**Rotary workpiece positioner for robot welding cells**

**Who and why**
- We build robot cells for plants that arc-weld frames and brackets. Their robots can't reach the far side of the work, so fitters turn it by hand.
- We need a floor-standing turntable with one vertical axis, driven by the robot's controller. The plant's own fitters will look after it.

**Volume and cost**
- 10 a year.
- EUR 14,000 each for material, bought parts and shop time.

**Performance**
- Payload 500 kg, with its centre up to 200 mm off the axis.
- 980 N m rated torque at the table; 60 deg/s or more.
- One full turn each way from zero.
- Repeats within 0.2 mm at 320 mm radius.
- Carries 350 A welding return continuously, with none of it through bearings or earth wires.

**Must fit**
- Existing fixtures: 100 mm centre spigot up to 7 mm long; twelve M12 bolts on each of two circles, 550 and 640 mm; locating pins of 12 and 16 mm, opposite each other on the 640 mm circle.
- A 35 mm clear way up the middle for a fixture's air and signal lines.
- Controller: 400 V three-phase, 2 kW servo axis, 24 V brake output, M23 plugs; 13 mm welding plug.
- Concrete floor, M16 anchors.

**Size and mass**
- Work face 900 to 1,150 mm above the floor.
- Floor space 1,400 x 1,400 mm, with feet and handles.
- 500 kg at most.

**Site and service**
- Dry hall, 10 to 40 C, with welding spatter.
- Operators load from the front and left: no panel fasteners or handles there. Service is from the right and rear.
- Fitters with a hoist change the drive in one shift.
- EN 60204-1 earthing; a stop removes torque and holds the table.

**Maker**
- A general machine and fabrication shop, with foundries, moulders, gear cutters, heat treaters, platers and catalogue suppliers within reach.

## Design

**1. What the table must carry**

- The payload weighs 500 x 9.81 = 4,905 N. At 200 mm off centre it tilts the table with 981 N m.
- The axis is vertical, so gravity asks for no drive torque. A round payload 750 mm across at full offset, with the faceplate and hub, has about 60 kg m2. Reaching 68 deg/s (1.19 rad/s) in 0.3 s takes 60 x 1.19 / 0.3 = 238 N m, before the motor's own inertia. The rest of the 980 N m is for pushes on the work.

**2. One bought reducer is also the table bearing**

- A slewing ring with a pinion would carry the tilt easily, but it adds a large bearing and needs its own backlash control.
- A hollow cycloidal reducer of 980 N m rated torque allows 2,450 N m of tilt, 2.5 times the load. Its main bearings carry the table alone, which serves the cost aim.

**3. The motor moves aside to free the middle**

- A motor on the axis would block the way for the fixture's lines. It hangs shaft up, 122 mm to the side.
- The reducer's 36.75 to 1 alone would give only 9.5 x 36.75 x 0.8 = 279 N m. A 21-tooth pinion on a 101-tooth wheel brings the total to 176.75.
- Rated torque is then 9.5 x 176.75 x 0.8 = 1,343 N m. The controller holds the table to the reducer's ratings, 980 N m rated and 2,450 N m peak. Speed is 2,000 x 6 / 176.75 = 67.9 deg/s.
- The wheel sits on a hollow centre gear, whose 48 teeth drive the reducer's three crankshafts. A guard tube of 50 mm, bored 42 mm, turns with the table inside it and keeps the grease out of the passage.
- The three made gears are 42CrMo4, hobbed from quenched and tempered stock and then nitrided. Case hardening would warp the flanks and call for tooth grinding, which costs more.
- Tooth play is 0.16 mm in each made mesh. Through the reducer that is about 0.05 mm at 320 mm radius.

**4. The drive is a cartridge that lifts out upwards**

- Building the drive inside the cabinet would mean meshing gears overhead and out of sight. Instead a 16 mm seat plate carries reducer, gear case and motor, all within the 560 mm bore of the seat ring.
- Twelve M20 screws hold it from above. The faceplate must come off first.
- A 20 mm reducer plate under the seat plate takes the reducer's spigot. The reducer's flange lies inside the seat plate's bore, which keeps the stack low.

**5. A light frame with metal only at the seat**

- Posts and rails are 100 x 100 x 3 mm tube. At ten a year, a casting would not repay its pattern.
- The drive needs a thick, true seat. A deck 33 mm thick all over would add 0.589 m2 x 0.025 m x 7,850 = 116 kg and use up the mass limit. An 8 mm deck with a 25 mm ring under the seat does the job.
- Four corner braces tie the ring to the rails. The worst one carries about 3.1 kN, and is stressed to about 22 MPa.
- Welding pulls the frame, so the seat's recess is finished after stress relief.

**6. Welding current gets its own way out**

- A return clamp on the frame would send 350 A through the reducer's bearings. A cable led up the middle would twist with the table and, at 18 mm across, leave only 24 mm of the 42 mm way.
- A copper slip ring under the faceplate runs on two sprung 40 mm brushes: 350 / (2 x 12.6 cm2) = 14 A/cm2. A 95 mm2 cable leads to the welding socket.
- A laminate disc and sleeve, with insulating bushes and a dowel, part the faceplate from the hub. Eighteen M12 screws at 17 kN still hold 18 x 17,000 x 0.16 x 0.12 = 5,875 N m by friction when new, against a peak of 2,450 N m. How much preload is lost as the laminate creeps and warms is to be worked out before release.

**7. The face and what lies under it**

- The fixtures fix the bolt circles. At 750 mm the faceplate leaves 55 mm outside the larger circle, and covers the seam between seat and deck.
- The face stands 67 mm above the deck: 42 mm of guard ring, a 5 mm gap and 20 mm of plate. The ring keeps spatter and fingers off the reducer and brushes.
- Bolts must stand less than 25 mm out under the faceplate, or they meet the seat screws and lead welding current into the frame.
- A loose 10 mm pin of glass-epoxy laminate, put through the faceplate into a bush, masters zero.

**8. Grease, wiring and panels**

- Reducer and gears share 1.5 l of grease. It swells by about 43 cm3 over 40 K, so a bought 160 cm3 expansion chamber protects the lip seals.
- Motor cables run along a tray to sockets in the lower rear rail; none of them flexes. The amplifier stays in the robot's controller. An earth stud bonds the frame.
- All four panels hang on hooks. Front and left are screwed from inside, through the opposite openings. Right and rear have outside screws and handles.

**Making**

- Frame: sawn tube and laser-cut plate, welded, stress-relieved, milled at the seat, painted.
- Plates of the drive, hub and faceplate: cut blanks, faced, bored and drilled.
- Gear case: milled from 6061-T6 aluminium.
- Gears: turned, hobbed, nitrided; bores and seats are ground last, because the nitrided skin grows.
- Laminate pieces: routed or turned. Slip ring: laser-cut copper.
- Bought: reducer, servo motor with brake and encoder, bearings, seals, brushes, expansion chamber, connectors.

**Assembly and service**

1. Put the reducer in its plate on the bench and turn both over.
2. Turn the centre gear into mesh in plain view. Add the gear case, then the motor with its pinion.
3. Fit the guard tube, fill with grease, and screw in the empty chamber.
4. Add the seat plate with guard ring and brushes, then the hub. Run the drive.
5. Hoist it into the frame and screw it down. Fit sleeve, insulator, faceplate with slip ring, and cap.
6. Pass the finished harness in through the rear rail. Hang the front and left panels first.
7. Grease plugs, motor, brushes and cables are reached with the right and rear panels off.

**Check against the brief**

- Volume: met; no made piece needs a casting pattern or mould.
- Payload: met in the reducer, with 981 of 2,450 N m of tilt. Estimated stresses are about 22 MPa in faceplate, hub and braces, and 45 MPa in the seat plate between the brush holes. The seat ring's bending between the braces is to be tested under load.
- Torque: met, 1,343 N m available for 980. Speed: met, 67.9 deg/s for 60.
- Travel: one full turn each way is met, by controller limits, but a safe end to it is missed. There is no hard stop, so a lost zero could twist a fixture's lines. A torn air line whips, so a geared limit switch, turned by the guard tube, must open the stop circuit just past a full turn each way; its drive and its wiring to the controller are to be worked out.
- Repeatability: to be tested. The only encoder is on the motor and cannot see play in the gears. That play and the reducer's own lost motion must be summed against 0.2 mm.
- Welding return: the brushes are rated 2 x 200 A; heating and insulation are to be tested. A forgotten mastering pin of steel would bridge the insulation, so the pin is of glass-epoxy laminate, like the hub's insulating dowel, and carries no current. It will wear sooner than steel, and must still be out before the table turns. A 7 mm spigot stands only 1 mm above the centre cap's two screws, which touch the drive. Steel ones could lead current into it, so they are of polyamide. Spatter may melt them, so that gap must stay clean, and fitters renew a melted screw. The faceplate's steel screws touch the hub, 1.5 mm under the face and with washers 2 mm from the counterbore walls, where spatter can bridge them. They need insulating covers, which aren't in the model yet.
- Fixtures: met in size, with a 100 mm bore 8 mm deep to the cap, twelve M12 holes on each circle, and 12 and 16 mm pin holes. Their angles aren't in the brief, and must be asked of the buyer before drilling. Clear way: met, 42 mm for 35 with the centre cap off.
- Controller: met for the 400 V, 2 kW motor, 24 V brake and M23 plugs; the encoder's protocol must be matched to the controller, and the limit switch's wiring is open. Welding plug: met, 13 mm socket. Anchors: met, eight 18 mm holes for M16.
- Face height: met, 1,035 mm in 900 to 1,150. Floor space: met, 1,196 x 1,240 mm of 1,400 x 1,400 over feet and handles.
- Mass: met, estimated at about 420 kg of 500; to be weighed.
- Spatter: to be tested at the 5 mm gap. Temperature: to be tested; the chamber has room for the swelling.
- Operator sides: met, no panel screw or handle there. Drive change in one shift: to be tested.
- Earthing and stop: to be tested in the cell.
- Cost: not costed; quotes must be set against EUR 14,000 before release. The reducer's own bearings, the welded frame and the unground teeth serve it.
- Open point: the reducer's spigot, O-ring groove, dowel places and heights must be confirmed with its supplier before the reducer plate and gear case are cut.

**Torn air lines**

- The model that follows doesn't have the limit switch. This holds up release for fixtures with lines up the middle.

design.py (build123d, millimetres) builds the pieces and their assembly, and ends with product, the parts list, where each made piece names the folder of its shop programs. Its other words: bodies: what moves as one, the first standing still; joins: how the copies of a body hold; joints: a tree, each at 0 in the pose drawn; couples: gears, screws, belts and cables; cables: drawn only; order: each copy with the way it comes from, and how far; show: about six seconds of the product at work; planet: wheels on a carrier; carries: the load of its use; yearly: how many are made in a year; spec: the ratings, loads, sizes and flows of such a product; drives: what moves each axis; tools: tool points with their payload; unit: two parts of one bought reducer or screw. Part 1 of 3:

FILE: design.py
"""Rotary workpiece positioner: one vertical servo axis in a welded cabinet, for 500 kg."""

import math

from build123d import *


# Frame
BODY = 1000  # width and depth
TUBE = 100  # square tube, EN 10219
TUBE_WALL, BRACE_WALL = 3, 4
TUBE_R, BRACE_R = 2 * TUBE_WALL, 2 * BRACE_WALL
FRAME_TOP = 960
LOW_RAIL_Z = 155  # middle of the lower rails
TOP_RAIL_Z = FRAME_TOP - TUBE / 2
POST_XY = (BODY - TUBE) / 2
SPAN = BODY - 2 * TUBE
VENT_D = 8  # lets the welding gas out of each closed tube
BRACE, BRACE_AT, BRACE_MITRE = 60, 380, 45  # tube across each corner under the deck, and its distance from the axis
BRACE_L = 2 * (SPAN / 2 * math.sqrt(2) - BRACE_AT)
DECK, DECK_T = 996, 8
DECK_TOP = FRAME_TOP + DECK_T
DECK_HOLES, DECK_HOLE_D = [(-340, -235), (-405, -335), (-25, -440), (205, -450)], 16
FOOT_W, FOOT_L, FOOT_T, FOOT_R = 220, 230, 20, 10
FOOT_SHIFT = (-40, -55)  # from the post: every foot stands out to the left
FOOT_WING = 50  # the left feet reach further out
FOOT_CUT = 140  # and lose the corner beside the frame
ANCHORS, ANCHOR_D = [(-120, -140), (0, -140)], 18  # for the M16 floor anchors that take the table's torque
JACK_AT, JACK_M, JACK_L = (52, -105), 12, 70

# Panels
PANEL_Z = (LOW_RAIL_Z + TOP_RAIL_Z) / 2
PANEL_GAP = 4  # all round: takes up the welded frame's errors, and lets the panel lift off its hooks
PANEL_W, PANEL_H = SPAN - 2 * PANEL_GAP, TOP_RAIL_Z - LOW_RAIL_Z - TUBE - 2 * PANEL_GAP
PANEL_T, PANEL_R, PANEL_DEPTH, PANEL_LIP = 1.5, 1.5, 30, 27  # folded tray
PANEL_M, PANEL_SCREW_L, PANEL_HOLE, PANEL_ACCESS_D = 6, 10, 9, 18  # the wide hole takes up the welded frame's errors
CLINCH_HOLE = 8.75  # for M6 self-clinching nuts
TAB_L, TAB_W, TAB_T, TAB_R, TAB_HOLE = 35, 40, 4, 6, 21
TAPPED_TAB_T, TAPPED_TAB_MOUTH = 8, 7.5
SIDE_SCREW_Y, SERVICE_SCREW_Y = 220, 280  # below the panel's middle; unequal, so that a straight driver passes the opposite tab
HOOK_T, HOOK_W, HOOK_DROP, HOOK_L, HOOK_REACH = 3, 24, 38, 50, 9  # each panel hangs on two, under the upper rail
HOOK_NOTCH, HOOK_NOSE, HOOK_SLOT = 1.8, 2.5, (9, 20, 1)
HANDLE_D, HANDLE_PITCH, HANDLE_H, HANDLE_AT, HANDLE_THREAD = 12, 120, 40, (250, -60), 14  # on the right and rear panels
LIP_X = SPAN / 2 - TAB_HOLE
SIDE_SCREWS, SERVICE_SCREWS = ([(side * LIP_X, y) for side in (-1, 1)] for y in (SIDE_SCREW_Y, SERVICE_SCREW_Y))
HOOK_Y = -PANEL_H / 2 - PANEL_GAP
HOOK_SLOTS = [(side * LIP_X, HOOK_Y + HOOK_DROP + HOOK_SLOT[1] / 2) for side in (-1, 1)]
HANDLES = [(side * HANDLE_AT[0], HANDLE_AT[1]) for side in (-1, 1)]
HANDLE_SCREWS = [(x, y + end * HANDLE_PITCH / 2) for x, y in HANDLES for end in (-1, 1)]

# Seat of the drive: the seat plate lies flush in the deck, in a recess of the frame's seat ring, and the reducer plate is screwed under it
SEAT_PCD, SEAT_N, SEAT_M = 620, 12, 20
SEAT_D, SEAT_T, SEAT_SEAM = 680, 16, 1.5  # the seam lies in the faceplate's shade
SEAT_RING_D, SEAT_RING_BORE, SEAT_RING_T = 720, 560, 25
SEAT_RECESS = SEAT_T - DECK_T
MOUNT_D, MOUNT_T, MOUNT_PCD, MOUNT_N, MOUNT_M, MOUNT_ANGLE = 330, 20, 296, 12, 12, 15  # reducer plate
RV_Z = DECK_TOP - SEAT_T
RING_D, RING_H = 520, 42
RING_T, RING_N, RING_M, RING_SCREW_L = 10, 6, 4, 25
BREAK, LEAD_IN = 0.5, 1  # broken edges and lead-in chamfers
SLIP = 0.03  # comes off the diameter of every ground or turned steel spigot
SEAT_PLAY = 0.2  # at the seat plate's rim and bore, which are too large to be milled closer

# Faceplate
FACE_D, FACE_T, FACE_TOP = 750, 20, 1035
FACE_PCD, FACE_N, FACE_M, FACE_CBORE = 320, 18, 12, (28, 13)
FIXTURE_RINGS, FIXTURE_N, FIXTURE_M = [(550, 5), (640, 20)], 12, 12  # circle and first angle of the tapped holes; a bolt has 25 mm of room or more under each
LOCATOR_PCD, LOCATOR_ANGLE, LOCATOR_DS = 640, 5, (12, 16)  # H7, and unequal, so that a fixture goes on one way only
MASTER_PCD, MASTER_ANGLE, MASTER_D = 595, 75, 10  # H7, between the fixture circles: a diamond pin of glass-epoxy laminate, through the faceplate into the bush, masters zero
BUSH_D, BUSH_SPIGOT_D, BUSH_STANDS_OUT = 20, 16, 7  # the bush's lower end clocks the seat plate in the frame
PILOT_D = 100  # H7 bore of hub and faceplate
CAP_T, CAP_SUNK, CAP_PLAY, CAP_PCD, CAP_ANGLE, CAP_M, CAP_PULLER_M = 8, 8, 0.6, 72, 45, 5, 6  # sunk under a fixture's spigot
HUB_D, HUB_T, HUB_CBORE = 350, 25, (26, 15)  # DIN 974, for M12 with a washer
DOWEL_D, DOWEL_L = 10, 24  # dowels only clock: spigots centre, and the screws' friction carries the torque
DOWEL_PRESS, DOWEL_SLIP = 9.97, 10.2  # reamed for the end that is pressed in, drilled for the other
FACE_DOWEL, MOUNT_DOWEL = (0, FACE_PCD / 2), (0, MOUNT_PCD / 2)

# Insulation of the faceplate from the drive
INSULATOR_D, INSULATOR_T, INSULATOR_PLAY = 356, 3, 0.5
SLEEVE_D, SLEEVE_H, SLEEVE_RECESS, SLEEVE_PLAY = 112, 11.8, 9, 0.1  # centres the faceplate on the guard tube's head
COLLAR, COLLAR_FLANGE = (12.4, 15, 9), (27.5, 2)  # flanged bush round each faceplate screw: bore, outside, length; its flange
COLLAR_HOLE = COLLAR[1] + INSULATOR_PLAY
HUB_TOP = FACE_TOP - FACE_T - INSULATOR_T

# Hollow cycloidal reducer; heights are measured from the underside of its flange
# Ratio, ratings, mass, bore, flange and both bolt circles (14 x M10 on 233, 9 x M12 on 142) are those of the RV-100C size
# Its spigot, O-ring groove, dowel places and heights are to be confirmed from the supplier's drawing before the reducer plate and gear case are cut
RV_D, RV_BOTTOM, RV_TOP, RV_BORE = 212, -32, 30, 71
RV_FLANGE_D, RV_FLANGE_T, RV_PCD, RV_N, RV_M = 250, 18, 233, 14, 10
RV_ANGLE, RV_DOWEL_ANGLE, RV_RING_Z = 180 / RV_N, 360 / RV_N, -26
OUT_D, OUT_PCD, OUT_N, OUT_M, OUT_ANGLE, OUT_DOWEL_ANGLE = 180, 142, 9, 12, 20, 40  # output flange
OUT_Z = HUB_TOP - HUB_T - RV_Z
PINS, PIN_D, PIN_PCD, THROW, FLANK_PLAY = 52, 6, 190, 1.25, 0.08
DISC_T, DISC_GAP, DISC_Z = 11, 1, -5.5  # the two discs lie above and below DISC_Z
DISC_ROOM = 2 * DISC_T + 3 * DISC_GAP
CRANKS, CRANK_D, ECCENTRIC_D, ROLLER_D, CRANK_JOURNAL = 3, 20, 26, 4, 13
CARRIER_POST_D, CARRIER_POST_R, CARRIER_POST_ARC = 24, 66, 30
MAIN_BEARING, OUT_SEAL = (174, 198, 14), (OUT_D, 198, 9)  # bore, outside, width

# Spur gears, 20 degree involute
# They are hobbed from quenched and tempered steel, and then nitrided: no quench warps the flanks, which the shop cannot grind
PRESSURE_ANGLE, BACKLASH = 20, 0.08
TOOTH_LEAD = 1.5  # on the ends that slide into mesh
SUN_MODULE, SUN_TEETH, CRANK_TEETH = 1.75, 48, 33
WHEEL_MODULE, WHEEL_TEETH, PINION_TEETH = 2, 101, 21
CRANK_R = SUN_MODULE * (SUN_TEETH + CRANK_TEETH) / 2
MOTOR_X = WHEEL_MODULE * (WHEEL_TEETH + PINION_TEETH) / 2
RV_RATIO = 1 + PINS * CRANK_TEETH / SUN_TEETH
SPUR_RATIO = WHEEL_TEETH / PINION_TEETH
SUN_Z, SUN_W, CRANK_GEAR_Z, CRANK_GEAR_W = -47, 13, -45, 10
WHEEL_Z, WHEEL_W, WHEEL_PCD, WHEEL_HOLES, WHEEL_HOLE_D = -83, 18, 140, 6, 25  # grease passes the wheel by its holes
GEAR_BORE, GEAR_NECK_D, GEAR_SHOULDER_D = 53, 76, 66
WHEEL_PRESS, WHEEL_KEY_L = 0.06, 16  # comes onto the wheel's seat
RELIEF_R, RELIEF_DEPTH, RELIEF_W, RELIEF_ANGLE = 0.6, 0.3, 2.5, 15  # DIN 509 E, at each ground shoulder
GEAR_BEARING, JOURNAL_D = (60, 78, 10), 60.02  # ISO 15 size 61812, on m5 journals
WAVE_SPRING, WAVES, WAVE_H, WAVE_FREE = (72, 77.5, 0.8), 4, 3, 5.1  # under the lower bearing: takes up 1 mm either way, with 80 to 220 N
PINION_W, PINION_HUB_D, PINION_HUB_L = 22, 36, 11
PINION_L = PINION_W + PINION_HUB_L
KEY_W, KEY_L, KEY_SHAFT_DEPTH, KEY_HUB_DEPTH = 6, 25, 3.5, 2.8  # DIN 6885
END_WASHER_D, END_WASHER_T, END_M = 32, 6, 8

# Gear case and guard tube
CASE_D, CASE_FLOOR, CASE_BOTTOM = 232, -86, -114
CASE_NOSE_L, CASE_NOSE_W, CASE_R = 190, 132, 12
CASE_PCD, CASE_PLACES, CASE_M, CASE_LUG_D, CASE_CBORE = 248, (2, 5, 7, 9, 12), 8, 28, (15, 30)  # in these gaps between the reducer's screws
CASE_N, CASE_DOWEL = len(CASE_PLACES), (MOUNT_PCD / 2, 0)
CASE_LEAD = (2.5, 30)  # depth and angle of the lead-in for the reducer's O-ring
POCKET_D, POCKET_TOP = 54, -52  # room for the pinion
PLUG_M, PLUG_PITCH, PLUG_L, PLUG_RING = 12, 1.5, 12, (12.2, 16, 1.5)  # DIN 908 on a DIN 7603 ring
PLUG_HEAD, PLUG_COLLAR, BLEED_COLLAR = 3, 17, 12
DRAIN_X, FILL_Z, FILL_D = -80, -64, 10.5
# The 1.5 l of grease swell by 43 cm3 over 40 K; the expansion chamber takes 160 cm3, and keeps the lip seals under 0.25 bar
CHAMBER_AT, CHAMBER_BORE, CHAMBER_ROOM, CHAMBER_WALL, CHAMBER_NECK, CHAMBER_WAY = (0, -80), 64, 70, 3, (19, 14), 7  # neck: flats, length
DIAPHRAGM_T, CHAMBER_SPRING = 4, (58, 63.6)  # the bore guides the spring
GUARD_D, GUARD_BORE, GUARD_END, GUARD_SPIGOT_L, GUARD_PLAY = 50, 42, -124, 14, 4
GUARD_PCD, GUARD_N, GUARD_M, GUARD_CBORE = 85, 4, 5, (10, 20)
GUARD_TOP = FACE_TOP - CAP_SUNK - CAP_T - RV_Z
BLEED_PCD, BLEED_ANGLE, BLEED_D, BLEED_CBORE = 59, 135, 4, (13, 5)  # lets the air out at the top of the grease room
BLEED_M, BLEED_PITCH, BLEED_L, BLEED_RING = 8, 1, 8, (8.2, 12, 1)  # DIN 908 on a DIN 7603 ring
GUARD_SEAL, GUARD_SEAL_Z = (GUARD_D, 72, 8), -108  # DIN 3760
LIP_BITE = 1  # of a free lip seal
CORD, GROOVE_W, GROOVE_DEPTH = 3, 4, 2.3  # O-rings and their grooves
RV_RING, GUARD_RING, MOTOR_RING = 207, 66, 90  # bores of the O-rings

# Servo motor with a 130 mm flange; heights are measured from its mounting face
MOTOR_FLANGE, MOTOR_FLANGE_T, MOTOR_PCD, MOTOR_M = 130, 12, 145, 8
MOTOR_PILOT_D, MOTOR_PILOT_H = 110, 6
MOTOR_SEAT_H = MOTOR_PILOT_H + 0.3  # the flange seats, and the pilot stays off the floor
MOTOR_AF, MOTOR_L, MOTOR_CAP_D, MOTOR_CAP_L = 124, 180, 104, 36
MOTOR_RIBS, MOTOR_RIB_PITCH, MOTOR_RIB = 6, 8, (4, 3, 100)
SHAFT_D, SHAFT_L, SHAFT_SHOULDER = 22, 50, 18
STATOR_D, STATOR_BORE, STATOR_L, STATOR_Z, STATOR_SLOTS, AIR_GAP = 112, 64, 70, -70, 12, 0.8
WINDING_D, WINDING_PCD, WINDING_END = 14, 86, 12
MOTOR_BEARING, MOTOR_BEARING_Z, MOTOR_SEAL = (25, 52, 15), (-18, -137), (25, 40, 7)
BRAKE_D, BRAKE_Z, BRAKE_L, BRAKE_GAP, BRAKE_DISC = 104, -142, 34, 0.3, (84, 4, -170)  # disc: diameter, thickness, underside
ENCODER_D, ENCODER_L, ENCODER_SHAFT = 58, 24, 10
MOTOR_SOCKET_Z, MOTOR_SOCKET_X, MOTOR_BOX = -156, 25, (84, 10, 40)
MOTOR_Z = RV_Z + CASE_BOTTOM

# Ratings
MOTOR_NM, MOTOR_RPM, EFFICIENCY = 9.5, 2000, 0.8  # 2 kW
RV_RATED, RV_PEAK = 980, 2450  # N m
PAYLOAD, OFF_CENTRE = 500, 200  # kg and mm
RATIO = RV_RATIO * SPUR_RATIO

# Wiring
M23, M23_FLANGE, M23_FLANGE_T, M23_HOLES, M23_NOSE, M23_BACK, M23_SCREW = 23, 26, 3, 19.8, 20, 20, 2.5  # M23 x 1 round connectors
ELBOW_D, ELBOW_AF, ELBOW_OUT, ELBOW_DOWN = 26, 24, 42, 48
WELD_SOCKET_M, WELD_SOCKET_D, WELD_SOCKET_L, WELD_PIN_D = 30, 40, 34, 13  # EN 60974-12
PORTS = {"weld": 0, "earth": 50, "signal": 100, "power": 150}  # x of each cable at the rear rail
CABLE_D = {"weld": 18, "earth": 7, "signal": 10, "power": 12}
PORT_X = sum(PORTS.values()) / len(PORTS)
WINDOW, INNER_WINDOW, INNER_WINDOW_Y = (210, 56, 8), (210, 44, 8), -6  # in both walls of the rear rail: the finished harness passes with its plugs and lugs
PLATE, PLATE_SCREWS, PLATE_M = (260, 80, 3, 6), (236, 56), 4  # connector plate
TRAY_W, TRAY_H, TRAY_T, TRAY_R, TRAY_TOP, TRAY_X = 220, 22, 3, 3, 135, 82
CLIP_W, CLIP_T, CLIP_LINER, CLIP_SCREW, CLIP_M = 15, 1, 1.8, 17, 6
CLIPS = (210, 300)  # y of each cable's P-clips
STUD_AT, STUD_M, STUD_L, STUD_COLLAR = (PORTS["earth"], 255), 8, 25, 1
EARTH_LUG, WELD_LUG = (8.4, 14, 0.8, 4.5, 27.5), (10.5, 28, 5, 19, 66)  # hole, palm, its thickness, barrel, length

# Welding return: two brushes on a copper slip ring, 14 A/cm2 at 350 A
SLIP_RING_D, SLIP_RING_BORE, SLIP_RING_T, SLIP_RING_PCD, SLIP_RING_N, SLIP_RING_M = 488, 362, 5, 464, 12, 6  # its screws lie outside the track
BRUSH_X, BRUSH_Y, BRUSH_D, BRUSH_L, BRUSH_PLAY = 60, 195, 40, 28, 0.2
HOLDER_D, HOLDER_H, HOLDER_PLAY, HOLDER_FLANGE, HOLDER_PITCH, HOLDER_M = 48, 53, 1, (92, 10), 72, 6
TERMINAL_M, TERMINAL_L, TERMINAL_COLLAR = 10, 33, (24, 10)
LINK_W, LINK_T, LINK_HOLE = 30, 5, 12  # copper bar between the two terminals
BRUSHES = [(side * BRUSH_X, BRUSH_Y) for side in (-1, 1)]

# Standard parts
COARSE = {2.5: 0.45, 4: 0.7, 5: 0.8, 6: 1, 8: 1.25, 10: 1.5, 12: 1.75, 20: 2.5}
CORE = {2.5: 2.05, 4: 3.3, 5: 4.2, 6: 5, 8: 6.8, 10: 8.5, 12: 10.2, 20: 17.5}
CLEARANCE = {2.5: 2.9, 4: 4.5, 5: 5.5, 6: 6.6, 8: 9, 10: 11, 12: 13.5, 20: 22}  # ISO 273 medium
CAP_HEAD = {2.5: (4.5, 2), 4: (7, 3), 5: (8.5, 4), 6: (10, 5), 8: (13, 6), 10: (16, 8), 12: (18, 10), 20: (30, 17)}  # ISO 4762: head, key
LOW_HEAD = (18, 7, 8)  # DIN 7984 for M12: head, height, key
FLANGE_HEAD = (10, 6.6, 14.2, 1.1)  # DIN 6921 for M6: flats, height, flange, its edge
SUNK_HEAD = {5: (11.2, 3), 6: (13.44, 4), 8: (17.92, 5)}  # ISO 10642: head, key
WASHER = {6: (6.4, 12, 1.6), 8: (8.4, 16, 1.6), 10: (10.5, 20, 2), 12: (13, 24, 2.5)}  # ISO 7089
SAFETY_WASHER, SPRING_WASHER = (21, 30, 2), (10.2, 18.1, 2.2)  # serrated for M20, and DIN 127 B for M10, both as tightened
NUT = {8: (13, 6.8), 10: (16, 8.4), 12: (18, 10.8)}  # ISO 4032
TOOTHED_WASHER = (8.4, 15, 0.8, 14)  # DIN 6798 A for M8: bore, outside, thickness, teeth
DRILL_POINT, HOLD_DOWN_D = 140, CLEARANCE[6]

UP, DOWN = (Align.CENTER, Align.CENTER, Align.MIN), (Align.CENTER, Align.CENTER, Align.MAX)


def circle_points(pcd, count=1, first=0):
    angles = [math.radians(first + 360 * k / count) for k in range(count)]
    return [(pcd / 2 * math.cos(a), pcd / 2 * math.sin(a)) for a in angles]


SEAT_SCREWS = circle_points(SEAT_PCD, SEAT_N)
FACE_SCREWS = circle_points(FACE_PCD, FACE_N)
FIXTURE_HOLES = [p for pcd, first in FIXTURE_RINGS for p in circle_points(pcd, FIXTURE_N, first)]
LOCATORS = circle_points(LOCATOR_PCD, 2, LOCATOR_ANGLE)
CAP_SCREWS = circle_points(CAP_PCD, 2, CAP_ANGLE)
RV_SCREWS = circle_points(RV_PCD, RV_N, RV_ANGLE)
RV_DOWEL = circle_points(RV_PCD, 1, RV_DOWEL_ANGLE)[0]
OUT_SCREWS = circle_points(OUT_PCD, OUT_N, OUT_ANGLE)
OUT_DOWEL = circle_points(OUT_PCD, 1, OUT_DOWEL_ANGLE)[0]
MOUNT_SCREWS = circle_points(MOUNT_PCD, MOUNT_N, MOUNT_ANGLE)
MASTER_AT = circle_points(MASTER_PCD, 1, MASTER_ANGLE)[0]
SLIP_RING_SCREWS = circle_points(SLIP_RING_PCD, SLIP_RING_N)
SEAT_RING_DOWELS = [(MASTER_AT, BUSH_SPIGOT_D + SLIP)]
SEAT_DOWELS = [(MOUNT_DOWEL, DOWEL_SLIP), (MASTER_AT, BUSH_SPIGOT_D - SLIP)]
MOUNT_DOWELS = [(RV_DOWEL, DOWEL_SLIP), (CASE_DOWEL, DOWEL_SLIP), (MOUNT_DOWEL, DOWEL_PRESS)]
HUB_DOWELS = [(FACE_DOWEL, DOWEL_D + SLIP), (OUT_DOWEL, DOWEL_SLIP)]
FACE_DOWELS = [(FACE_DOWEL, DOWEL_SLIP), (MASTER_AT, MASTER_D), *zip(LOCATORS, LOCATOR_DS)]
RING_SCREWS = circle_points(RING_D - RING_T, RING_N)
BLEED_AT = circle_points(BLEED_PCD, 1, BLEED_ANGLE)[0]
CRANK_AXES = circle_points(2 * CRANK_R, CRANKS)
CASE_SCREWS = [circle_points(CASE_PCD, RV_N)[k] for k in CASE_PLACES]
GUARD_SCREWS = circle_points(GUARD_PCD, GUARD_N)
MOTOR_SCREWS = [(MOTOR_X + x, y) for x, y in circle_points(MOTOR_PCD, 4, 45)]
HOLDER_SCREWS = [(x + side * HOLDER_PITCH / 2, y) for x, y in BRUSHES for side in (-1, 1)]
CLIP_SCREWS = [(PORTS[cable] + CLIP_SCREW, y) for cable in ("weld", "signal", "power") for y in CLIPS]
PLATE_HOLES = [(sx * PLATE_SCREWS[0] / 2, sy * PLATE_SCREWS[1] / 2) for sx in (-1, 1) for sy in (-1, 1)]
M23_SCREWS = [(PORTS[c] - PORT_X + sx * M23_HOLES / 2, sy * M23_HOLES / 2) for c in ("signal", "power") for sx in (-1, 1) for sy in (-1, 1)]


def turned(*corners):
    """The solid that a closed outline of (radius, z) sweeps about Z."""
    with BuildPart() as solid:
        with BuildSketch(Plane.XZ):
            Polygon(*corners, align=None)
        revolve(axis=Axis.Z)
    return solid.part


def blind_hole(d, depth, drill_d, drill_depth):
    """A tapped or reamed hole down from z = 0, with the drilled hole and its point beyond."""
    point = drill_d / 2 / math.tan(math.radians(DRILL_POINT / 2))
    return turned((0, 0), (d / 2, 0), (d / 2, -depth), (drill_d / 2, -depth), (drill_d / 2, -drill_depth), (0, -drill_depth - point))


def lead_in(d, depth, angle=45):
    """The chamfer at the mouth of a bore that goes down from z = 0."""
    return turned((0, 0), (d / 2 + depth * math.tan(math.radians(angle)), 0), (d / 2, -depth), (0, -depth))


def chamfered_bore(d, thickness, size):
    """Goes down from z = 0 through a plate, with a lead-in at each mouth."""
    r = d / 2
    return turned((0, 0), (r + size, 0), (r, -size), (r, size - thickness), (r + size, -thickness), (0, -thickness))


def tube_section(size, wall, radius):
    with BuildSketch() as section:
        RectangleRounded(size, size, radius)
        RectangleRounded(size - 2 * wall, size - 2 * wall, radius - wall, mode=Mode.SUBTRACT)
    return section.sketch


def gear_outline(module, teeth):
    """Involute teeth, one of them on +X."""
    pitch_r, angle = module * teeth / 2, math.radians(PRESSURE_ANGLE)
    base, root, tip = pitch_r * math.cos(angle), pitch_r - 1.25 * module, pitch_r + module

    def flank(r, side):
        roll = math.acos(min(base / r, 1))
        half = (math.pi * module / 2 - BACKLASH) / (2 * pitch_r) + math.tan(angle) - angle - math.tan(roll) + roll
        return Vector(r, 0).rotate(Axis.Z, side * math.degrees(half))

    start = max(base, root)
    radii = [start + (tip - start) * (k / 4) ** 1.5 for k in range(5)]
    with BuildLine(mode=Mode.PRIVATE) as tooth:
        for side in (-1, 1):
            Spline([flank(r, side) for r in radii])
            if root < base:
                Line(flank(root, side), flank(base, side))
        RadiusArc(flank(tip, -1), flank(tip, 1), -tip)
        RadiusArc(flank(root, 1), flank(root, -1).rotate(Axis.Z, 360 / teeth), -root)
    with BuildSketch() as outline:
        make_face([edge.rotate(Axis.Z, 360 * k / teeth) for k in range(teeth) for edge in tooth.edges()])
    return outline.sketch


# The welded frame

def make_post():
    with BuildPart() as post:
        extrude(tube_section(TUBE, TUBE_WALL, TUBE_R), amount=FRAME_TOP - FOOT_T)
        for wall in (Plane.YZ, Plane.XZ):  # vents behind the rails' ends
            with Locations(wall.offset(TUBE / 2)), Locations((0, LOW_RAIL_Z - FOOT_T), (0, TOP_RAIL_Z - FOOT_T)):
                Hole(VENT_D / 2, 2 * TUBE_WALL)
    return post.part


def make_rail():
    with BuildPart() as rail:
        extrude(Plane.YZ * tube_section(TUBE, TUBE_WALL, TUBE_R), amount=SPAN / 2, both=True)
    return rail.part


def make_connector_rail():
    """The lower rear rail: +Z is its outer wall."""
    with BuildPart() as rail:
        add(make_rail())
        with BuildSketch(Plane.XY.offset(TUBE / 2)), Locations((PORT_X, 0)):
            RectangleRounded(*WINDOW)
        extrude(amount=-2 * TUBE_WALL, mode=Mode.SUBTRACT)
        with BuildSketch(Plane.XY.offset(-TUBE / 2)), Locations((PORT_X, INNER_WINDOW_Y)):
            RectangleRounded(*INNER_WINDOW)
        extrude(amount=2 * TUBE_WALL, mode=Mode.SUBTRACT)
        with Locations((PORT_X, 0, TUBE / 2)), Locations(*PLATE_HOLES):
            Hole(PLATE_M / 2, 2 * TUBE_WALL)
    return rail.part


def make_corner_brace():
    with BuildPart() as brace:
        extrude(Plane.YZ * tube_section(BRACE, BRACE_WALL, BRACE_R), amount=BRACE_L / 2 + BRACE, both=True)
        for side in (-1, 1):
            cut = Vector(side, 0).rotate(Axis.Z, side * BRACE_MITRE)
            split(bisect_by=Plane((side * BRACE_L / 2, 0, 0), z_dir=cut), keep=Keep.BOTTOM)
        with Locations((0, 0, -BRACE / 2)):
            Hole(VENT_D / 2, 2 * BRACE_WALL)
    return brace.part


def make_deck():
    with BuildPart() as deck:
        with BuildSketch():
            RectangleRounded(DECK, DECK, TUBE_R)
            Circle(SEAT_D / 2 + SEAT_SEAM, mode=Mode.SUBTRACT)
        extrude(amount=DECK_T)
        with Locations(*DECK_HOLES):
            Hole(DECK_HOLE_D / 2)
    return deck.part


SEAT_RING_FLAT = BRACE_AT - BRACE / 2
SEAT_RING_HOLDS = circle_points((SEAT_RING_D + SEAT_D) / 2, 4)  # hold it while its recess is roughed, before welding


def make_seat_ring():
    """Its top lies on z = 0, under the deck, and its flats against the corner braces; the recess is finished, and its holes are cut, in the welded frame."""
    with BuildPart() as ring:
        with BuildSketch():
            Circle(SEAT_RING_D / 2)
            Rectangle(2 * SEAT_RING_FLAT, 2 * SEAT_RING_FLAT, rotation=BRACE_MITRE, mode=Mode.INTERSECT)
            Circle(SEAT_RING_BORE / 2, mode=Mode.SUBTRACT)
        extrude(amount=-SEAT_RING_T)
        Hole(SEAT_D / 2, SEAT_RECESS)
        add(lead_in(SEAT_D, LEAD_IN), mode=Mode.SUBTRACT)
        with Locations(*SEAT_SCREWS):
            Hole(SEAT_M / 2)
        with Locations(*SEAT_RING_HOLDS):
            Hole(HOLD_DOWN_D / 2)
        for point, d in SEAT_RING_DOWELS:
            with Locations((*point, -SEAT_RECESS)):
                CounterSinkHole(d / 2, d / 2 + BREAK, counter_sink_angle=90)
    return ring.part


def foot_corners(wing):
    (left, right), (front, back) = ((middle - size / 2, middle + size / 2) for middle, size in zip(FOOT_SHIFT, (FOOT_W, FOOT_L)))
    beside = [(left - wing, back - FOOT_CUT), (left - wing + FOOT_CUT, back)] if wing else [(left, back)]
    return [(left - wing, front), *beside, (right, back), (right, front)]


def foot_plate(wing):
    with BuildPart() as foot:
        with BuildSketch() as outline:
            Polygon(*foot_corners(wing)[::-1], align=None)
            fillet(outline.vertices(), FOOT_R)
        extrude(amount=FOOT_T)
        with Locations((0, 0), *ANCHORS):  # the one under the post is its vent
            Hole(ANCHOR_D / 2)
        with Locations(JACK_AT):
            Hole(JACK_M / 2)
    return foot.part


def make_left_foot():
    return foot_plate(FOOT_WING)


def make_right_foot():
    return foot_plate(0)


def tab(thickness, hole):
    with BuildPart() as flat:
        with BuildSketch() as outline:
            with Locations((TAB_HOLE - TAB_L / 2, 0)):
                Rectangle(TAB_L, TAB_W)
            fillet(outline.vertices().group_by(Axis.X)[0], TAB_R)
        extrude(amount=thickness)
        Hole(hole / 2)
    return flat.part


def make_panel_tab():
    return tab(TAB_T, PANEL_HOLE)


def make_tapped_tab():
    with BuildPart() as tapped:
        add(tab(TAPPED_TAB_T, PANEL_M))
        with Locations(Rot(180, 0, 0)):  # clears the bolt's run-out
            CounterSinkHole(PANEL_M / 2, TAPPED_TAB_MOUTH / 2, counter_sink_angle=90)
    return tapped.part


def hook_corners():
    """X is the depth behind the frame's face, and the rail's underside lies on y = 0; the nose's ramp draws the panel's lip home."""
    notch, tip, crest = PANEL_DEPTH - HOOK_NOTCH, PANEL_DEPTH - HOOK_REACH, HOOK_NOSE - HOOK_DROP
    return [(tip, -HOOK_L), (tip, -HOOK_DROP), (tip + HOOK_NOSE, crest), (notch - HOOK_NOSE, crest), (notch, -HOOK_DROP), (PANEL_DEPTH, -HOOK_DROP),
            (PANEL_DEPTH, 0), (PANEL_DEPTH + HOOK_W, 0), (PANEL_DEPTH + HOOK_W, -HOOK_L)]


def make_panel_hook():
    with BuildPart() as hook:
        with BuildSketch() as outline:
            Polygon(*hook_corners()[::-1], align=None)
            fillet(outline.vertices().sort_by_distance(hook_corners()[-1])[0], TAB_R)
        extrude(amount=HOOK_T / 2, both=True)
    return hook.part


def channel(width, depth, thickness, radius, lip=None):
    """A folded section with its back on the X axis and its legs up; lip turns their ends inward."""
    height = depth if lip else 2 * depth
    with BuildSketch() as section:
        with Locations((0, height / 2)):
            RectangleRounded(width, height, radius + thickness)
            RectangleRounded(width - 2 * thickness, height - 2 * thickness, radius, mode=Mode.SUBTRACT)
        with Locations((0, depth if lip else 1.5 * depth)):
            Rectangle(width - 2 * lip if lip else 2 * width, depth, mode=Mode.SUBTRACT)
    return section.sketch


def make_cable_tray():
    """Its back lies on z = 0; it is welded in with the legs down."""
    with BuildPart() as tray:
        extrude(Plane.XZ * channel(TRAY_W, TRAY_H, TRAY_T, TRAY_R), amount=SPAN / 2, both=True)
        with Locations(*[(TRAY_X - x, y) for x, y in CLIP_SCREWS]):
            Hole(CLINCH_HOLE / 2)
    return tray.part


# Panels: the outer face lies on z = 0, and +Y points down

def panel(screws, lip_hole):
    bend = PANEL_R + PANEL_T
    with BuildPart() as tray:
        extrude(Plane.XZ * channel(PANEL_W, PANEL_DEPTH, PANEL_T, PANEL_R, PANEL_LIP), amount=PANEL_H / 2 - bend, both=True)
        extrude(Plane.YZ * channel(PANEL_H, PANEL_DEPTH - bend, PANEL_T, PANEL_R), amount=PANEL_W / 2 - bend, both=True)
        with Locations((0, 0, PANEL_DEPTH)), Locations(*screws):
            Hole(lip_hole / 2, 2 * PANEL_T)
        with BuildSketch(Plane.XY.offset(PANEL_DEPTH)), Locations(*HOOK_SLOTS):
            RectangleRounded(*HOOK_SLOT)
        extrude(amount=-PANEL_T, mode=Mode.SUBTRACT)
    return tray.part


def make_side_panel():
    """Front and left: no screw shows outside."""
    return panel(SIDE_SCREWS, CLINCH_HOLE)


def make_service_panel():
    """Right and rear: they open the way to the grease plugs, motor, brushes and cables."""
    with BuildPart() as cover:
        add(panel(SERVICE_SCREWS, PANEL_HOLE))
        with Locations(*SERVICE_SCREWS):  # its screws go in from outside
            Hole(PANEL_ACCESS_D / 2, 2 * PANEL_T)
        with Locations(*HANDLE_SCREWS):
            Hole(CLEARANCE[PANEL_M] / 2, 2 * PANEL_T)
    return cover.part


def make_connector_plate():
    with BuildPart() as plate:
        with BuildSketch():
            RectangleRounded(PLATE[0], PLATE[1], PLATE[3])
        extrude(amount=PLATE[2])
        with Locations(*PLATE_HOLES):
            Hole(CLEARANCE[PLATE_M] / 2)
        with Locations(*[(PORTS[c] - PORT_X, 0) for c in ("signal", "power")]):
            Hole(M23_BACK / 2 + BREAK / 2)
        with Locations(*M23_SCREWS):
            Hole(M23_SCREW / 2)
        with Locations((PORTS["weld"] - PORT_X, 0)):
            Hole(WELD_SOCKET_M / 2 + BREAK / 2)
    return plate.part


# Seat, hub and faceplate: the upper face lies on z = 0

def faced_disc(outside, bore, thickness):
    with BuildPart() as disc:
        Cylinder(outside / 2, thickness, align=DOWN)
        chamfer(disc.edges().filter_by(GeomType.CIRCLE), LEAD_IN)
        add(chamfered_bore(bore, thickness, LEAD_IN), mode=Mode.SUBTRACT)
    return disc.part


def make_seat_plate():
    """Its rim is the drive's spigot in the frame, and its bore takes the reducer's flange."""
    with BuildPart() as seat:
        add(faced_disc(SEAT_D - SEAT_PLAY, RV_FLANGE_D + SEAT_PLAY, SEAT_T))
        for points, d in ((SEAT_SCREWS, CLEARANCE[SEAT_M]), (MOUNT_SCREWS, CLEARANCE[MOUNT_M]), (RING_SCREWS, CLEARANCE[RING_M]), (HOLDER_SCREWS, HOLDER_M), (BRUSHES, HOLDER_D + HOLDER_PLAY)):
            with Locations(*points):
                Hole(d / 2)
        for point, d in SEAT_DOWELS:
            with Locations(point):
                add(chamfered_bore(d, SEAT_T, BREAK), mode=Mode.SUBTRACT)
    return seat.part


def make_reducer_plate():
    """The reducer stands on it, and the gear case hangs under it."""
    with BuildPart() as plate:
        add(faced_disc(MOUNT_D, RV_D, MOUNT_T))
        for points, d in ((MOUNT_SCREWS, MOUNT_M), (RV_SCREWS, RV_M), (CASE_SCREWS, CASE_M)):
            with Locations(*points):
                Hole(d / 2)
        for point, d in MOUNT_DOWELS:
            with Locations(point):
                add(chamfered_bore(d, MOUNT_T, BREAK), mode=Mode.SUBTRACT)
    return plate.part


BUSH_SPIGOT_L = SEAT_T + BUSH_STANDS_OUT


def make_mastering_bush():
    """Its shoulder lies on z = 0; it stands as high as the guard ring, so that the pin spans only 5 mm of air."""
    with BuildPart() as bush:
        Cylinder(BUSH_D / 2, RING_H, align=UP)
        Cylinder(BUSH_SPIGOT_D / 2, BUSH_SPIGOT_L, align=DOWN)
        chamfer([bush.edges().filter_by(GeomType.CIRCLE).sort_by(Axis.Z)[k] for k in (0, -1)], LEAD_IN)
        with Locations((0, 0, RING_H)):
            CounterSinkHole(MASTER_D / 2, MASTER_D / 2 + BREAK, counter_sink_angle=90)
    return bush.part


RING_THREAD = (11, CORE[RING_M], 14)  # thread depth, drill, drilled depth


def make_guard_ring():
    """Keeps spatter and fingers off the reducer; screwed on, so that no weld warps the finished seat."""
    with BuildPart() as ring:
        with BuildSketch():
            Circle(RING_D / 2)
            Circle(RING_D / 2 - RING_T, mode=Mode.SUBTRACT)
        extrude(amount=RING_H)
        with Locations(*[Location((x, y, 0), (180, 0, 0)) for x, y in RING_SCREWS]):
            add(blind_hole(RING_M, *RING_THREAD), mode=Mode.SUBTRACT)
    return ring.part


def make_hub():
    """Nine screws of class 12.9, at 55 kN on hardened washers, hold 4200 N m on its bare face."""
    with BuildPart() as hub:
        add(faced_disc(HUB_D, PILOT_D, HUB_T))
        with Locations(*OUT_SCREWS):
            CounterBoreHole(CLEARANCE[OUT_M] / 2, HUB_CBORE[0] / 2, HUB_CBORE[1])
        with Locations(*FACE_SCREWS):
            Hole(FACE_M / 2)
        for point, d in HUB_DOWELS:
            with Locations(point):
                add(chamfered_bore(d, HUB_T, BREAK), mode=Mode.SUBTRACT)
    return hub.part


SLIP_RING_THREAD = (13, CORE[SLIP_RING_M], 16)


def make_faceplate():
    """Blackened and not painted, so that the work lies on metal; eighteen screws at 17 kN hold 5800 N m on the insulator."""
    with BuildPart() as plate:
        add(faced_disc(FACE_D, PILOT_D, FACE_T))
        with Locations(Location((0, 0, -FACE_T), (180, 0, 0))):  # for the centring sleeve
            Hole(SLEEVE_D / 2, SLEEVE_RECESS)
            add(lead_in(SLEEVE_D, LEAD_IN), mode=Mode.SUBTRACT)
        with Locations(*[Location((x, y, -FACE_T), (180, 0, 0)) for x, y in SLIP_RING_SCREWS]):
            add(blind_hole(SLIP_RING_M, *SLIP_RING_THREAD), mode=Mode.SUBTRACT)
        with Locations(*FACE_SCREWS):
            CounterBoreHole(COLLAR_HOLE / 2, FACE_CBORE[0] / 2, FACE_CBORE[1])
        with Locations(*FIXTURE_HOLES):
            CounterSinkHole(FIXTURE_M / 2, FIXTURE_M / 2 + BREAK, counter_sink_angle=90)
        for point, d in FACE_DOWELS:
            with Locations(point):
                add(chamfered_bore(d, FACE_T, BREAK), mode=Mode.SUBTRACT)
    return plate.part


def make_centre_cap():
    """Of insulating laminate, under polyamide screws; a screw in its middle thread lifts it out when a fixture's lines are led up the guard tube."""
    with BuildPart() as cap:
        Cylinder((PILOT_D - CAP_PLAY) / 2, CAP_T, align=DOWN)
        with Locations(*CAP_SCREWS):
            CounterSinkHole(CLEARANCE[CAP_M] / 2, SUNK_HEAD[CAP_M][0] / 2, counter_sink_angle=90)
        Hole(CAP_PULLER_M / 2)
    return cap.part


def make_insulator():
    with BuildPart() as disc:
        Cylinder(INSULATOR_D / 2, INSULATOR_T, align=DOWN)
        Hole((SLEEVE_D + INSULATOR_PLAY) / 2)
        with Locations(*FACE_SCREWS):
            Hole(COLLAR_HOLE / 2)
        with Locations(FACE_DOWEL):
            Hole((DOWEL_D + INSULATOR_PLAY) / 2)
    return disc.part


def make_centring_sleeve():
    """Its top enters the faceplate, and its lower end goes over the guard tube's head."""
    with BuildPart() as sleeve:
        Cylinder((SLEEVE_D - SLEEVE_PLAY) / 2, SLEEVE_H, align=DOWN)
        chamfer(sleeve.edges().filter_by(GeomType.CIRCLE).sort_by(Axis.Z)[-1], LEAD_IN)
        with Locations(Location((0, 0, -SLEEVE_H), (180, 0, 0))):
            CounterSinkHole(PILOT_D / 2, PILOT_D / 2 + BREAK, counter_sink_angle=90)
    return sleeve.part


def make_slip_ring():
    """The brushes run on z = 0."""
    with BuildPart() as ring:
        Cylinder(SLIP_RING_D / 2, SLIP_RING_T, align=DOWN)
        Hole(SLIP_RING_BORE / 2)
        with Locations(*SLIP_RING_SCREWS):
            CounterSinkHole(CLEARANCE[SLIP_RING_M] / 2, SUNK_HEAD[SLIP_RING_M][0] / 2, counter_sink_angle=90)
    return ring.part


def make_brush_link():
    with BuildPart() as link:
        with BuildSketch():
            RectangleRounded(2 * BRUSH_X + LINK_W, LINK_W, LINK_T)
        extrude(amount=-LINK_T)
        with GridLocations(2 * BRUSH_X, 0, 2, 1):
            Hole(LINK_HOLE / 2)
    return link.part


# The drive's made pieces, in the reducer's heights

GUARD_GROOVE_Z = OUT_Z - GUARD_SPIGOT_L / 2
GUARD_THREAD = (12, CORE[CAP_M], 16)
BLEED_THREAD = (BLEED_CBORE[1] + BLEED_L + BLEED_PITCH, BLEED_M - BLEED_PITCH, BLEED_CBORE[1] + BLEED_L + 4 * BLEED_PITCH)
MOTOR_THREAD = (16, CORE[MOTOR_M], 21)
CASE_DOWEL_HOLE = (DOWEL_L / 2, DOWEL_D - 0.3, DOWEL_L / 2 + 3)
SEAL_LEAD = (1.8, 5)  # DIN 3760: 20 degree nose that enters a lip seal


def make_guard_tube():
    """Turns with the table: its head is the spigot of reducer, hub and centring sleeve."""
    head, spigot, tube, neck = (PILOT_D - SLIP) / 2, (RV_BORE - SLIP) / 2, GUARD_D / 2, OUT_Z - GUARD_SPIGOT_L
    with BuildPart() as guard:
        add(turned((0, GUARD_TOP), (head - LEAD_IN, GUARD_TOP), (head, GUARD_TOP - LEAD_IN), (head, OUT_Z), (spigot, OUT_Z), (spigot, neck + LEAD_IN),
                   (spigot - LEAD_IN, neck), (tube, neck), (tube, GUARD_END + SEAL_LEAD[1]), (tube - SEAL_LEAD[0], GUARD_END), (0, GUARD_END)))
        with BuildSketch(Plane.XZ), Locations((RV_BORE / 2, GUARD_GROOVE_Z)):
            Rectangle(2 * GROOVE_DEPTH, GROOVE_W)
        revolve(axis=Axis.Z, mode=Mode.SUBTRACT)
        with Locations((0, 0, GUARD_TOP)):
            CounterSinkHole(GUARD_BORE / 2, GUARD_BORE / 2 + LEAD_IN, counter_sink_angle=90)
            with Locations(*GUARD_SCREWS):
                CounterBoreHole(CLEARANCE[GUARD_M] / 2, GUARD_CBORE[0] / 2, GUARD_CBORE[1], GUARD_TOP - OUT_Z)
        with Locations(*[(x, y, GUARD_TOP) for x, y in CAP_SCREWS]):
            add(blind_hole(CAP_M, *GUARD_THREAD), mode=Mode.SUBTRACT)
        with Locations((*BLEED_AT, GUARD_TOP)):
            CounterBoreHole(BLEED_D / 2, BLEED_CBORE[0] / 2, BLEED_CBORE[1], GUARD_TOP - neck)
            add(blind_hole(BLEED_M, *BLEED_THREAD), mode=Mode.SUBTRACT)
    return guard.part


GEAR_TOP, GEAR_BOTTOM = RV_BOTTOM + GEAR_BEARING[2], CASE_FLOOR - GEAR_BEARING[2]
WAVE_Z = GEAR_BOTTOM - WAVE_H
WHEEL_SEAT_D, WHEEL_KEY_Z = GEAR_SHOULDER_D + WHEEL_PRESS, WHEEL_Z + WHEEL_W / 2


def ground_seat(d, free_end, shoulder):
    """Its corners from the chamfer at the free end to the relief at the shoulder."""
    r, way = d / 2, math.copysign(1, shoulder - free_end)
    run_out = RELIEF_DEPTH / math.tan(math.radians(RELIEF_ANGLE))
    return [(r - BREAK, free_end), (r, free_end + way * BREAK), (r, shoulder - way * RELIEF_W),
            (r - RELIEF_DEPTH, shoulder - way * (RELIEF_W - run_out)), (r - RELIEF_DEPTH, shoulder)]


def tooth_lead(module, teeth, z):
    """What a chamfer takes off the teeth's upper ends."""
    tip = module * (teeth / 2 + 1)
    return turned((tip - 2 * TOOTH_LEAD, z + TOOTH_LEAD), (tip + TOOTH_LEAD, z - 2 * TOOTH_LEAD), (tip + TOOTH_LEAD, z + TOOTH_LEAD))


def make_centre_gear():
    """Hollow shaft of the input wheel; its teeth drive the reducer's three crankshafts."""
    bore, neck, shoulder, rim = GEAR_BORE / 2, GEAR_NECK_D / 2, GEAR_SHOULDER_D / 2, SUN_MODULE * (SUN_TEETH / 2 - 1.5)
    lower, upper = ground_seat(JOURNAL_D, GEAR_BOTTOM, CASE_FLOOR), ground_seat(JOURNAL_D, GEAR_TOP, RV_BOTTOM)
    seat = ground_seat(WHEEL_SEAT_D, CASE_FLOOR, WHEEL_Z + WHEEL_W)
    roots = [lower[-1], seat[-1], upper[-1], (neck, SUN_Z), (shoulder, SUN_Z + SUN_W)]
    with BuildPart() as gear:
        with BuildSketch(Plane.XZ) as section:
            Polygon((bore, GEAR_BOTTOM), *lower, *seat, (neck, WHEEL_Z + WHEEL_W), (neck, SUN_Z), (rim, SUN_Z), (rim, SUN_Z + SUN_W),
                    (shoulder, SUN_Z + SUN_W), (shoulder, RV_BOTTOM), *upper[::-1], (bore, GEAR_TOP), align=None)
            fillet([section.vertices().sort_by_distance(root)[0] for root in roots], RELIEF_R)
        revolve(axis=Axis.Z)
        with BuildSketch(Plane.XY.offset(SUN_Z)):
            add(gear_outline(SUN_MODULE, SUN_TEETH))
            Circle(neck, mode=Mode.SUBTRACT)
        extrude(amount=SUN_W)
        add(tooth_lead(SUN_MODULE, SUN_TEETH, SUN_Z + SUN_W), mode=Mode.SUBTRACT)
        with BuildSketch(Plane.YZ.offset(shoulder - KEY_SHAFT_DEPTH)), Locations((0, WHEEL_KEY_Z)):
            SlotOverall(WHEEL_KEY_L, KEY_W, rotation=90)
        extrude(amount=KEY_W, mode=Mode.SUBTRACT)
    return gear.part


def keyway(bore):
    with BuildSketch() as slot:
        Rectangle(bore / 2 + KEY_HUB_DEPTH, KEY_W, align=(Align.MIN, Align.CENTER))
    return slot.sketch


def make_input_wheel():
    with BuildPart() as wheel:
        extrude(gear_outline(WHEEL_MODULE, WHEEL_TEETH), amount=WHEEL_W)
        with Locations((0, 0, WHEEL_W)):
            add(chamfered_bore(GEAR_SHOULDER_D, WHEEL_W, BREAK), mode=Mode.SUBTRACT)
        extrude(keyway(GEAR_SHOULDER_D), amount=WHEEL_W, mode=Mode.SUBTRACT)
        with PolarLocations(WHEEL_PCD / 2, WHEEL_HOLES):
            Hole(WHEEL_HOLE_D / 2)
    return wheel.part


def make_pinion():
    with BuildPart() as pinion:
        Cylinder(PINION_HUB_D / 2, PINION_HUB_L, align=UP)
        chamfer(pinion.edges().filter_by(GeomType.CIRCLE).sort_by(Axis.Z)[0], BREAK)
        extrude(Plane.XY.offset(PINION_HUB_L) * gear_outline(WHEEL_MODULE, PINION_TEETH), amount=PINION_W)
        add(tooth_lead(WHEEL_MODULE, PINION_TEETH, PINION_L), mode=Mode.SUBTRACT)
        with Locations(Rot(180, 0, 0)):
            CounterSinkHole(SHAFT_D / 2, SHAFT_D / 2 + BREAK, counter_sink_angle=90)
        extrude(keyway(SHAFT_D), amount=PINION_L, mode=Mode.SUBTRACT)
    return pinion.part


def make_end_washer():
    with BuildPart() as washer:
        Cylinder(END_WASHER_D / 2, END_WASHER_T, align=DOWN)
        chamfer(washer.edges().filter_by(GeomType.CIRCLE).sort_by(Axis.Z)[-1], BREAK)
        CounterSinkHole(CLEARANCE[END_M] / 2, SUNK_HEAD[END_M][0] / 2, counter_sink_angle=90)
    return washer.part


def case_outline():
    with BuildSketch() as outline:
        Circle(CASE_D / 2)
        Rectangle(CASE_NOSE_L, CASE_NOSE_W, align=(Align.MIN, Align.CENTER))
        with Locations(*CASE_SCREWS):
            Circle(CASE_LUG_D / 2)
        fillet([v for v in outline.vertices() if v.X > CASE_D / 2 or abs(math.hypot(v.X, v.Y) - CASE_D / 2) < BREAK], CASE_R)
    return outline.sketch


MOTOR_GROOVE_R = (MOTOR_RING + CORD) / 2


def make_gear_case():
    """Hangs under the reducer plate on the reducer's spigot, holds the grease, and carries the motor."""
    top = -MOUNT_T
    with BuildPart() as case:
        extrude(Plane.XY.offset(CASE_BOTTOM) * case_outline(), amount=top - CASE_BOTTOM)
        for d, z, floor, lead in ((RV_D, top, CASE_FLOOR, CASE_LEAD), (GEAR_BEARING[1], CASE_FLOOR, WAVE_Z, [LEAD_IN]), (GUARD_SEAL[1], WAVE_Z, GUARD_SEAL_Z, [BREAK])):
            with Locations((0, 0, z)):
                Cylinder(d / 2, z - floor, align=DOWN, mode=Mode.SUBTRACT)
                add(lead_in(d, *lead), mode=Mode.SUBTRACT)
        Hole((GUARD_D + GUARD_PLAY) / 2, -CASE_BOTTOM)
        with Locations((*CASE_DOWEL, top)):
            add(blind_hole(DOWEL_PRESS, *CASE_DOWEL_HOLE), mode=Mode.SUBTRACT)
            add(lead_in(DOWEL_PRESS, BREAK), mode=Mode.SUBTRACT)
        with Locations(Location((MOTOR_X, 0, CASE_BOTTOM), (180, 0, 0))):
            Hole(MOTOR_PILOT_D / 2, MOTOR_SEAT_H)
            add(lead_in(MOTOR_PILOT_D, BREAK), mode=Mode.SUBTRACT)
            Hole(POCKET_D / 2, POCKET_TOP - CASE_BOTTOM)
        with BuildSketch(Plane.XY.offset(CASE_BOTTOM + MOTOR_PILOT_H)), Locations((MOTOR_X, 0)):
            Circle(MOTOR_GROOVE_R + GROOVE_W / 2)
            Circle(MOTOR_GROOVE_R - GROOVE_W / 2, mode=Mode.SUBTRACT)
        extrude(amount=GROOVE_DEPTH, mode=Mode.SUBTRACT)
        with Locations(*[Location((x, y, CASE_BOTTOM), (180, 0, 0)) for x, y in MOTOR_SCREWS]):
            add(blind_hole(MOTOR_M, *MOTOR_THREAD), mode=Mode.SUBTRACT)
        with Locations(*[Location((x, y, CASE_BOTTOM), (180, 0, 0)) for x, y in CASE_SCREWS]):
            CounterBoreHole(CLEARANCE[CASE_M] / 2, CASE_CBORE[0] / 2, CASE_CBORE[1])
        for port, length in ((DRAIN, CASE_FLOOR - CASE_BOTTOM), (CHAMBER, CASE_FLOOR - CASE_BOTTOM), (FILL, CASE_NOSE_L - MOTOR_X)):
            with Locations(port):
                Hole(PLUG_M / 2, PLUG_L + 2 * PLUG_PITCH)
                Hole(FILL_D / 2, length)
    return case.part


DRAIN, FILL = Location((DRAIN_X, 0, CASE_BOTTOM), (180, 0, 0)), Location((CASE_NOSE_L, 0, FILL_Z), (0, 90, 0))
CHAMBER = Location((*CHAMBER_AT, CASE_BOTTOM), (180, 0, 0))


# Bought: bearings and seals, standing on z = 0

def bearing_ring(size, outer):
    bore, outside, width = size
    pitch, ball = (bore + outside) / 4, (outside - bore) / 4
    r0, r1 = (pitch + 0.3 * ball, outside / 2) if outer else (bore / 2, pitch - 0.3 * ball)
    with BuildPart() as ring:
        with BuildSketch(Plane.XZ) as section:
            with Locations(((r0 + r1) / 2, width / 2)):
                Rectangle(r1 - r0, width)
            chamfer(section.vertices(), 0.04 * width)
            with Locations((pitch, width / 2)):
                Circle(0.52 * ball, mode=Mode.SUBTRACT)
        revolve(axis=Axis.Z)
    return ring.part


def bearing_balls(size, count):
    bore, outside, width = size
    pitch, ball = (bore + outside) / 4, (outside - bore) / 4
    with BuildPart() as balls:
        with BuildSketch(Plane.XZ), Locations((pitch, width / 2 + 0.2 * ball)):
            Rectangle(0.35 * ball, 0.8 * ball)
        revolve(axis=Axis.Z)
        with Locations((0, 0, width / 2)), PolarLocations(pitch, count):
            Sphere(ball / 2)
    return balls.part


def roller_cage(bore, width, count):
    pitch = (bore + ROLLER_D) / 2
    with BuildPart() as cage:
        with BuildSketch(Plane.XZ), Locations((pitch, width / 2)):
            Rectangle(ROLLER_D / 3, width)
        revolve(axis=Axis.Z)
        with Locations((0, 0, width / 2)), PolarLocations(pitch, count):
            Cylinder((ROLLER_D - SLIP) / 2, 0.8 * width)
    return cage.part

def lip_seal(size, bite=0):
    """DIN 3760 A, open toward +Z; bite is how far the free lip stands inside its shaft."""
    r, h, w = size[0] / 2, (size[1] - size[0]) / 2, size[2]
    case = [(0.93, 0), (1, 0.1), (1, 0.9), (0.93, 1), (0.76, 1), (0.72, 0.95), (0.72, 0.28)]
    lip = [(0.3, 0.28), (0.25, 0.42), (0.4, 0.6), (0.4, 0.85), (0.23, 0.95), (-bite / w, 0.72), (0.205, 0.28), (0.22, 0)]
    return turned(*[(r + a * h, b * w) for a, b in case], *[(r + a * w, b * w) for a, b in lip])


def o_ring(bore):
    with BuildPart() as ring:
        Torus((bore + CORD) / 2, CORD / 2)
    return ring.part


def make_wave_spring():
    """At its working height."""
    bore, outside, thickness = WAVE_SPRING
    rise, turns = (WAVE_H - thickness) / 2, [math.radians(a) for a in range(0, 360, 5)]
    rims = [Edge.make_spline([(d / 2 * math.cos(a), d / 2 * math.sin(a), rise * (1 + math.cos(WAVES * a))) for a in turns], periodic=True) for d in (bore, outside)]
    with BuildPart() as spring:
        extrude(Face.make_surface_from_curves(*rims), amount=thickness, dir=(0, 0, 1))
    return spring.part


# Bought: the expansion chamber, whose neck seats on z = 0

CHAMBER_FLOOR = CHAMBER_NECK[1] + CHAMBER_WALL


def make_expansion_chamber():
    """Grease comes in by the neck; the spring's side is open to the air."""
    flats, length = CHAMBER_NECK
    with BuildPart() as chamber:
        with Locations((0, 0, length)):
            Cylinder(CHAMBER_BORE / 2 + CHAMBER_WALL, CHAMBER_ROOM + 2 * CHAMBER_WALL, align=UP)
        fillet(chamber.edges().filter_by(GeomType.CIRCLE), CHAMBER_WALL)
        with BuildSketch():
            RegularPolygon(flats / 2, 6, major_radius=False)
        extrude(amount=length)
        add(shank(PLUG_M, PLUG_L))
        with Locations((0, 0, CHAMBER_FLOOR)):
            Cylinder(CHAMBER_BORE / 2, CHAMBER_ROOM, align=UP, mode=Mode.SUBTRACT)
        Hole(CHAMBER_WAY / 2)
    return chamber.part


def make_chamber_diaphragm():
    """A rolling diaphragm on its plate, with the grease cold."""
    with BuildPart() as diaphragm:
        Cylinder(CHAMBER_BORE / 2, DIAPHRAGM_T, align=UP)
    return diaphragm.part


def make_chamber_spring():
    """Fitted 66 long; 82 free."""
    return flat_ring(*CHAMBER_SPRING, CHAMBER_ROOM - DIAPHRAGM_T)


# Bought: the reducer

DISC_TOP, DISC_BOTTOM = DISC_Z + DISC_ROOM / 2, DISC_Z - DISC_ROOM / 2
OUT_THREAD, GUARD_SCREW_THREAD = 22, 14


def make_reducer_case():
    with BuildPart() as case:
        with Locations((0, 0, RV_BOTTOM)):
            Cylinder((RV_D - SLIP) / 2, RV_TOP - RV_BOTTOM, align=UP)
        Cylinder((RV_FLANGE_D - SLIP) / 2, RV_FLANGE_T, align=UP)
        rims = case.edges().filter_by(GeomType.CIRCLE).group_by(Axis.Z)
        chamfer([rims[k].sort_by(SortBy.RADIUS)[-1] for k in (0, -2, -1)], LEAD_IN)
        Hole(MAIN_BEARING[1] / 2)
        with BuildSketch(Plane.XY.offset(DISC_BOTTOM)):  # the pins lie half sunk in this land
            Circle(MAIN_BEARING[1] / 2)
            Circle(PIN_PCD / 2, mode=Mode.SUBTRACT)
            with PolarLocations(PIN_PCD / 2, PINS):
                Circle(PIN_D / 2)
        extrude(amount=DISC_ROOM)
        with BuildSketch(Plane.XZ), Locations((RV_D / 2, RV_RING_Z)):
            Rectangle(2 * GROOVE_DEPTH, GROOVE_W)
        revolve(axis=Axis.Z, mode=Mode.SUBTRACT)
        with Locations(*RV_SCREWS):
            Hole(CLEARANCE[RV_M] / 2)
        with Locations(RV_DOWEL):
            Hole(DOWEL_D / 2)
    return case.part


def carrier_posts(play=0):
    with BuildSketch() as posts:
        for k in range(CRANKS):
            with BuildLine(mode=Mode.PRIVATE):
                arc = CenterArc((0, 0), CARRIER_POST_R, 360 * (k + 0.5) / CRANKS - CARRIER_POST_ARC / 2, CARRIER_POST_ARC)
            SlotArc(arc, CARRIER_POST_D + 2 * play)
    return posts.sketch


def make_reducer_carrier():
    """The output flange, with the posts that reach through the discs."""
    with BuildPart() as carrier:
        with Locations((0, 0, DISC_TOP + MAIN_BEARING[2])):
            Cylinder(OUT_D / 2, OUT_Z - DISC_TOP - MAIN_BEARING[2], align=UP)
            Cylinder(MAIN_BEARING[0] / 2, MAIN_BEARING[2], align=DOWN)
        extrude(Plane.XY.offset(DISC_BOTTOM) * carrier_posts(), amount=DISC_ROOM)
        with Locations((0, 0, OUT_Z)):
            CounterSinkHole(RV_BORE / 2, RV_BORE / 2 + LEAD_IN, counter_sink_angle=90)
            for points, d, depth in ((OUT_SCREWS, OUT_M, OUT_THREAD), (GUARD_SCREWS, GUARD_M, GUARD_SCREW_THREAD), ([OUT_DOWEL], DOWEL_D, DOWEL_L / 2)):
                with Locations(*points):
                    Hole(d / 2, depth)
        with BuildSketch(Plane.XY.offset(DISC_TOP)), Locations(*CRANK_AXES):
            Circle(CRANK_D / 2 + ROLLER_D)
        extrude(amount=CRANK_JOURNAL + DISC_GAP, mode=Mode.SUBTRACT)
    return carrier.part


def make_reducer_hold_flange():
    with BuildPart() as flange:
        with Locations((0, 0, RV_BOTTOM)):
            Cylinder(MAIN_BEARING[0] / 2, DISC_BOTTOM - RV_BOTTOM, align=UP)
        with Locations(Location((0, 0, RV_BOTTOM), (180, 0, 0))):
            CounterBoreHole(RV_BORE / 2 + BREAK, GEAR_BEARING[1] / 2, GEAR_BEARING[2])
            add(lead_in(GEAR_BEARING[1], LEAD_IN), mode=Mode.SUBTRACT)
        with Locations((0, 0, RV_BOTTOM)), Locations(*CRANK_AXES):
            Hole(CRANK_D / 2 + ROLLER_D)
    return flange.part


def make_reducer_disc():
    """One lobe fewer than there are pins; its throw points along +Y. The second disc is the first, turned over."""
    def rim(t):
        centre = Vector(0, PIN_PCD / 2).rotate(Axis.Z, t) - Vector(0, THROW).rotate(Axis.Z, PINS * t)
        normal = Vector(0, PIN_PCD / 2).rotate(Axis.Z, t) - Vector(0, PINS * THROW).rotate(Axis.Z, PINS * t)
        return centre - normal.normalized() * (PIN_D / 2 + FLANK_PLAY)

    pitch = 360 / (PINS - 1)
    with BuildLine(mode=Mode.PRIVATE):
        lobe = Spline([rim(pitch * (1 - math.cos(math.pi * k / 16)) / 2) for k in range(17)])
    with BuildPart() as disc:
        with BuildSketch():
            make_face([lobe.rotate(Axis.Z, pitch * k) for k in range(PINS - 1)])
            Circle(RV_BORE / 2, mode=Mode.SUBTRACT)
            add(carrier_posts(2 * THROW), mode=Mode.SUBTRACT)
            with Locations(*CRANK_AXES):
                Circle(ECCENTRIC_D / 2 + ROLLER_D, mode=Mode.SUBTRACT)
        extrude(amount=DISC_T / 2, both=True)
    return disc.part


DISC_LIFT = (DISC_T + DISC_GAP) / 2
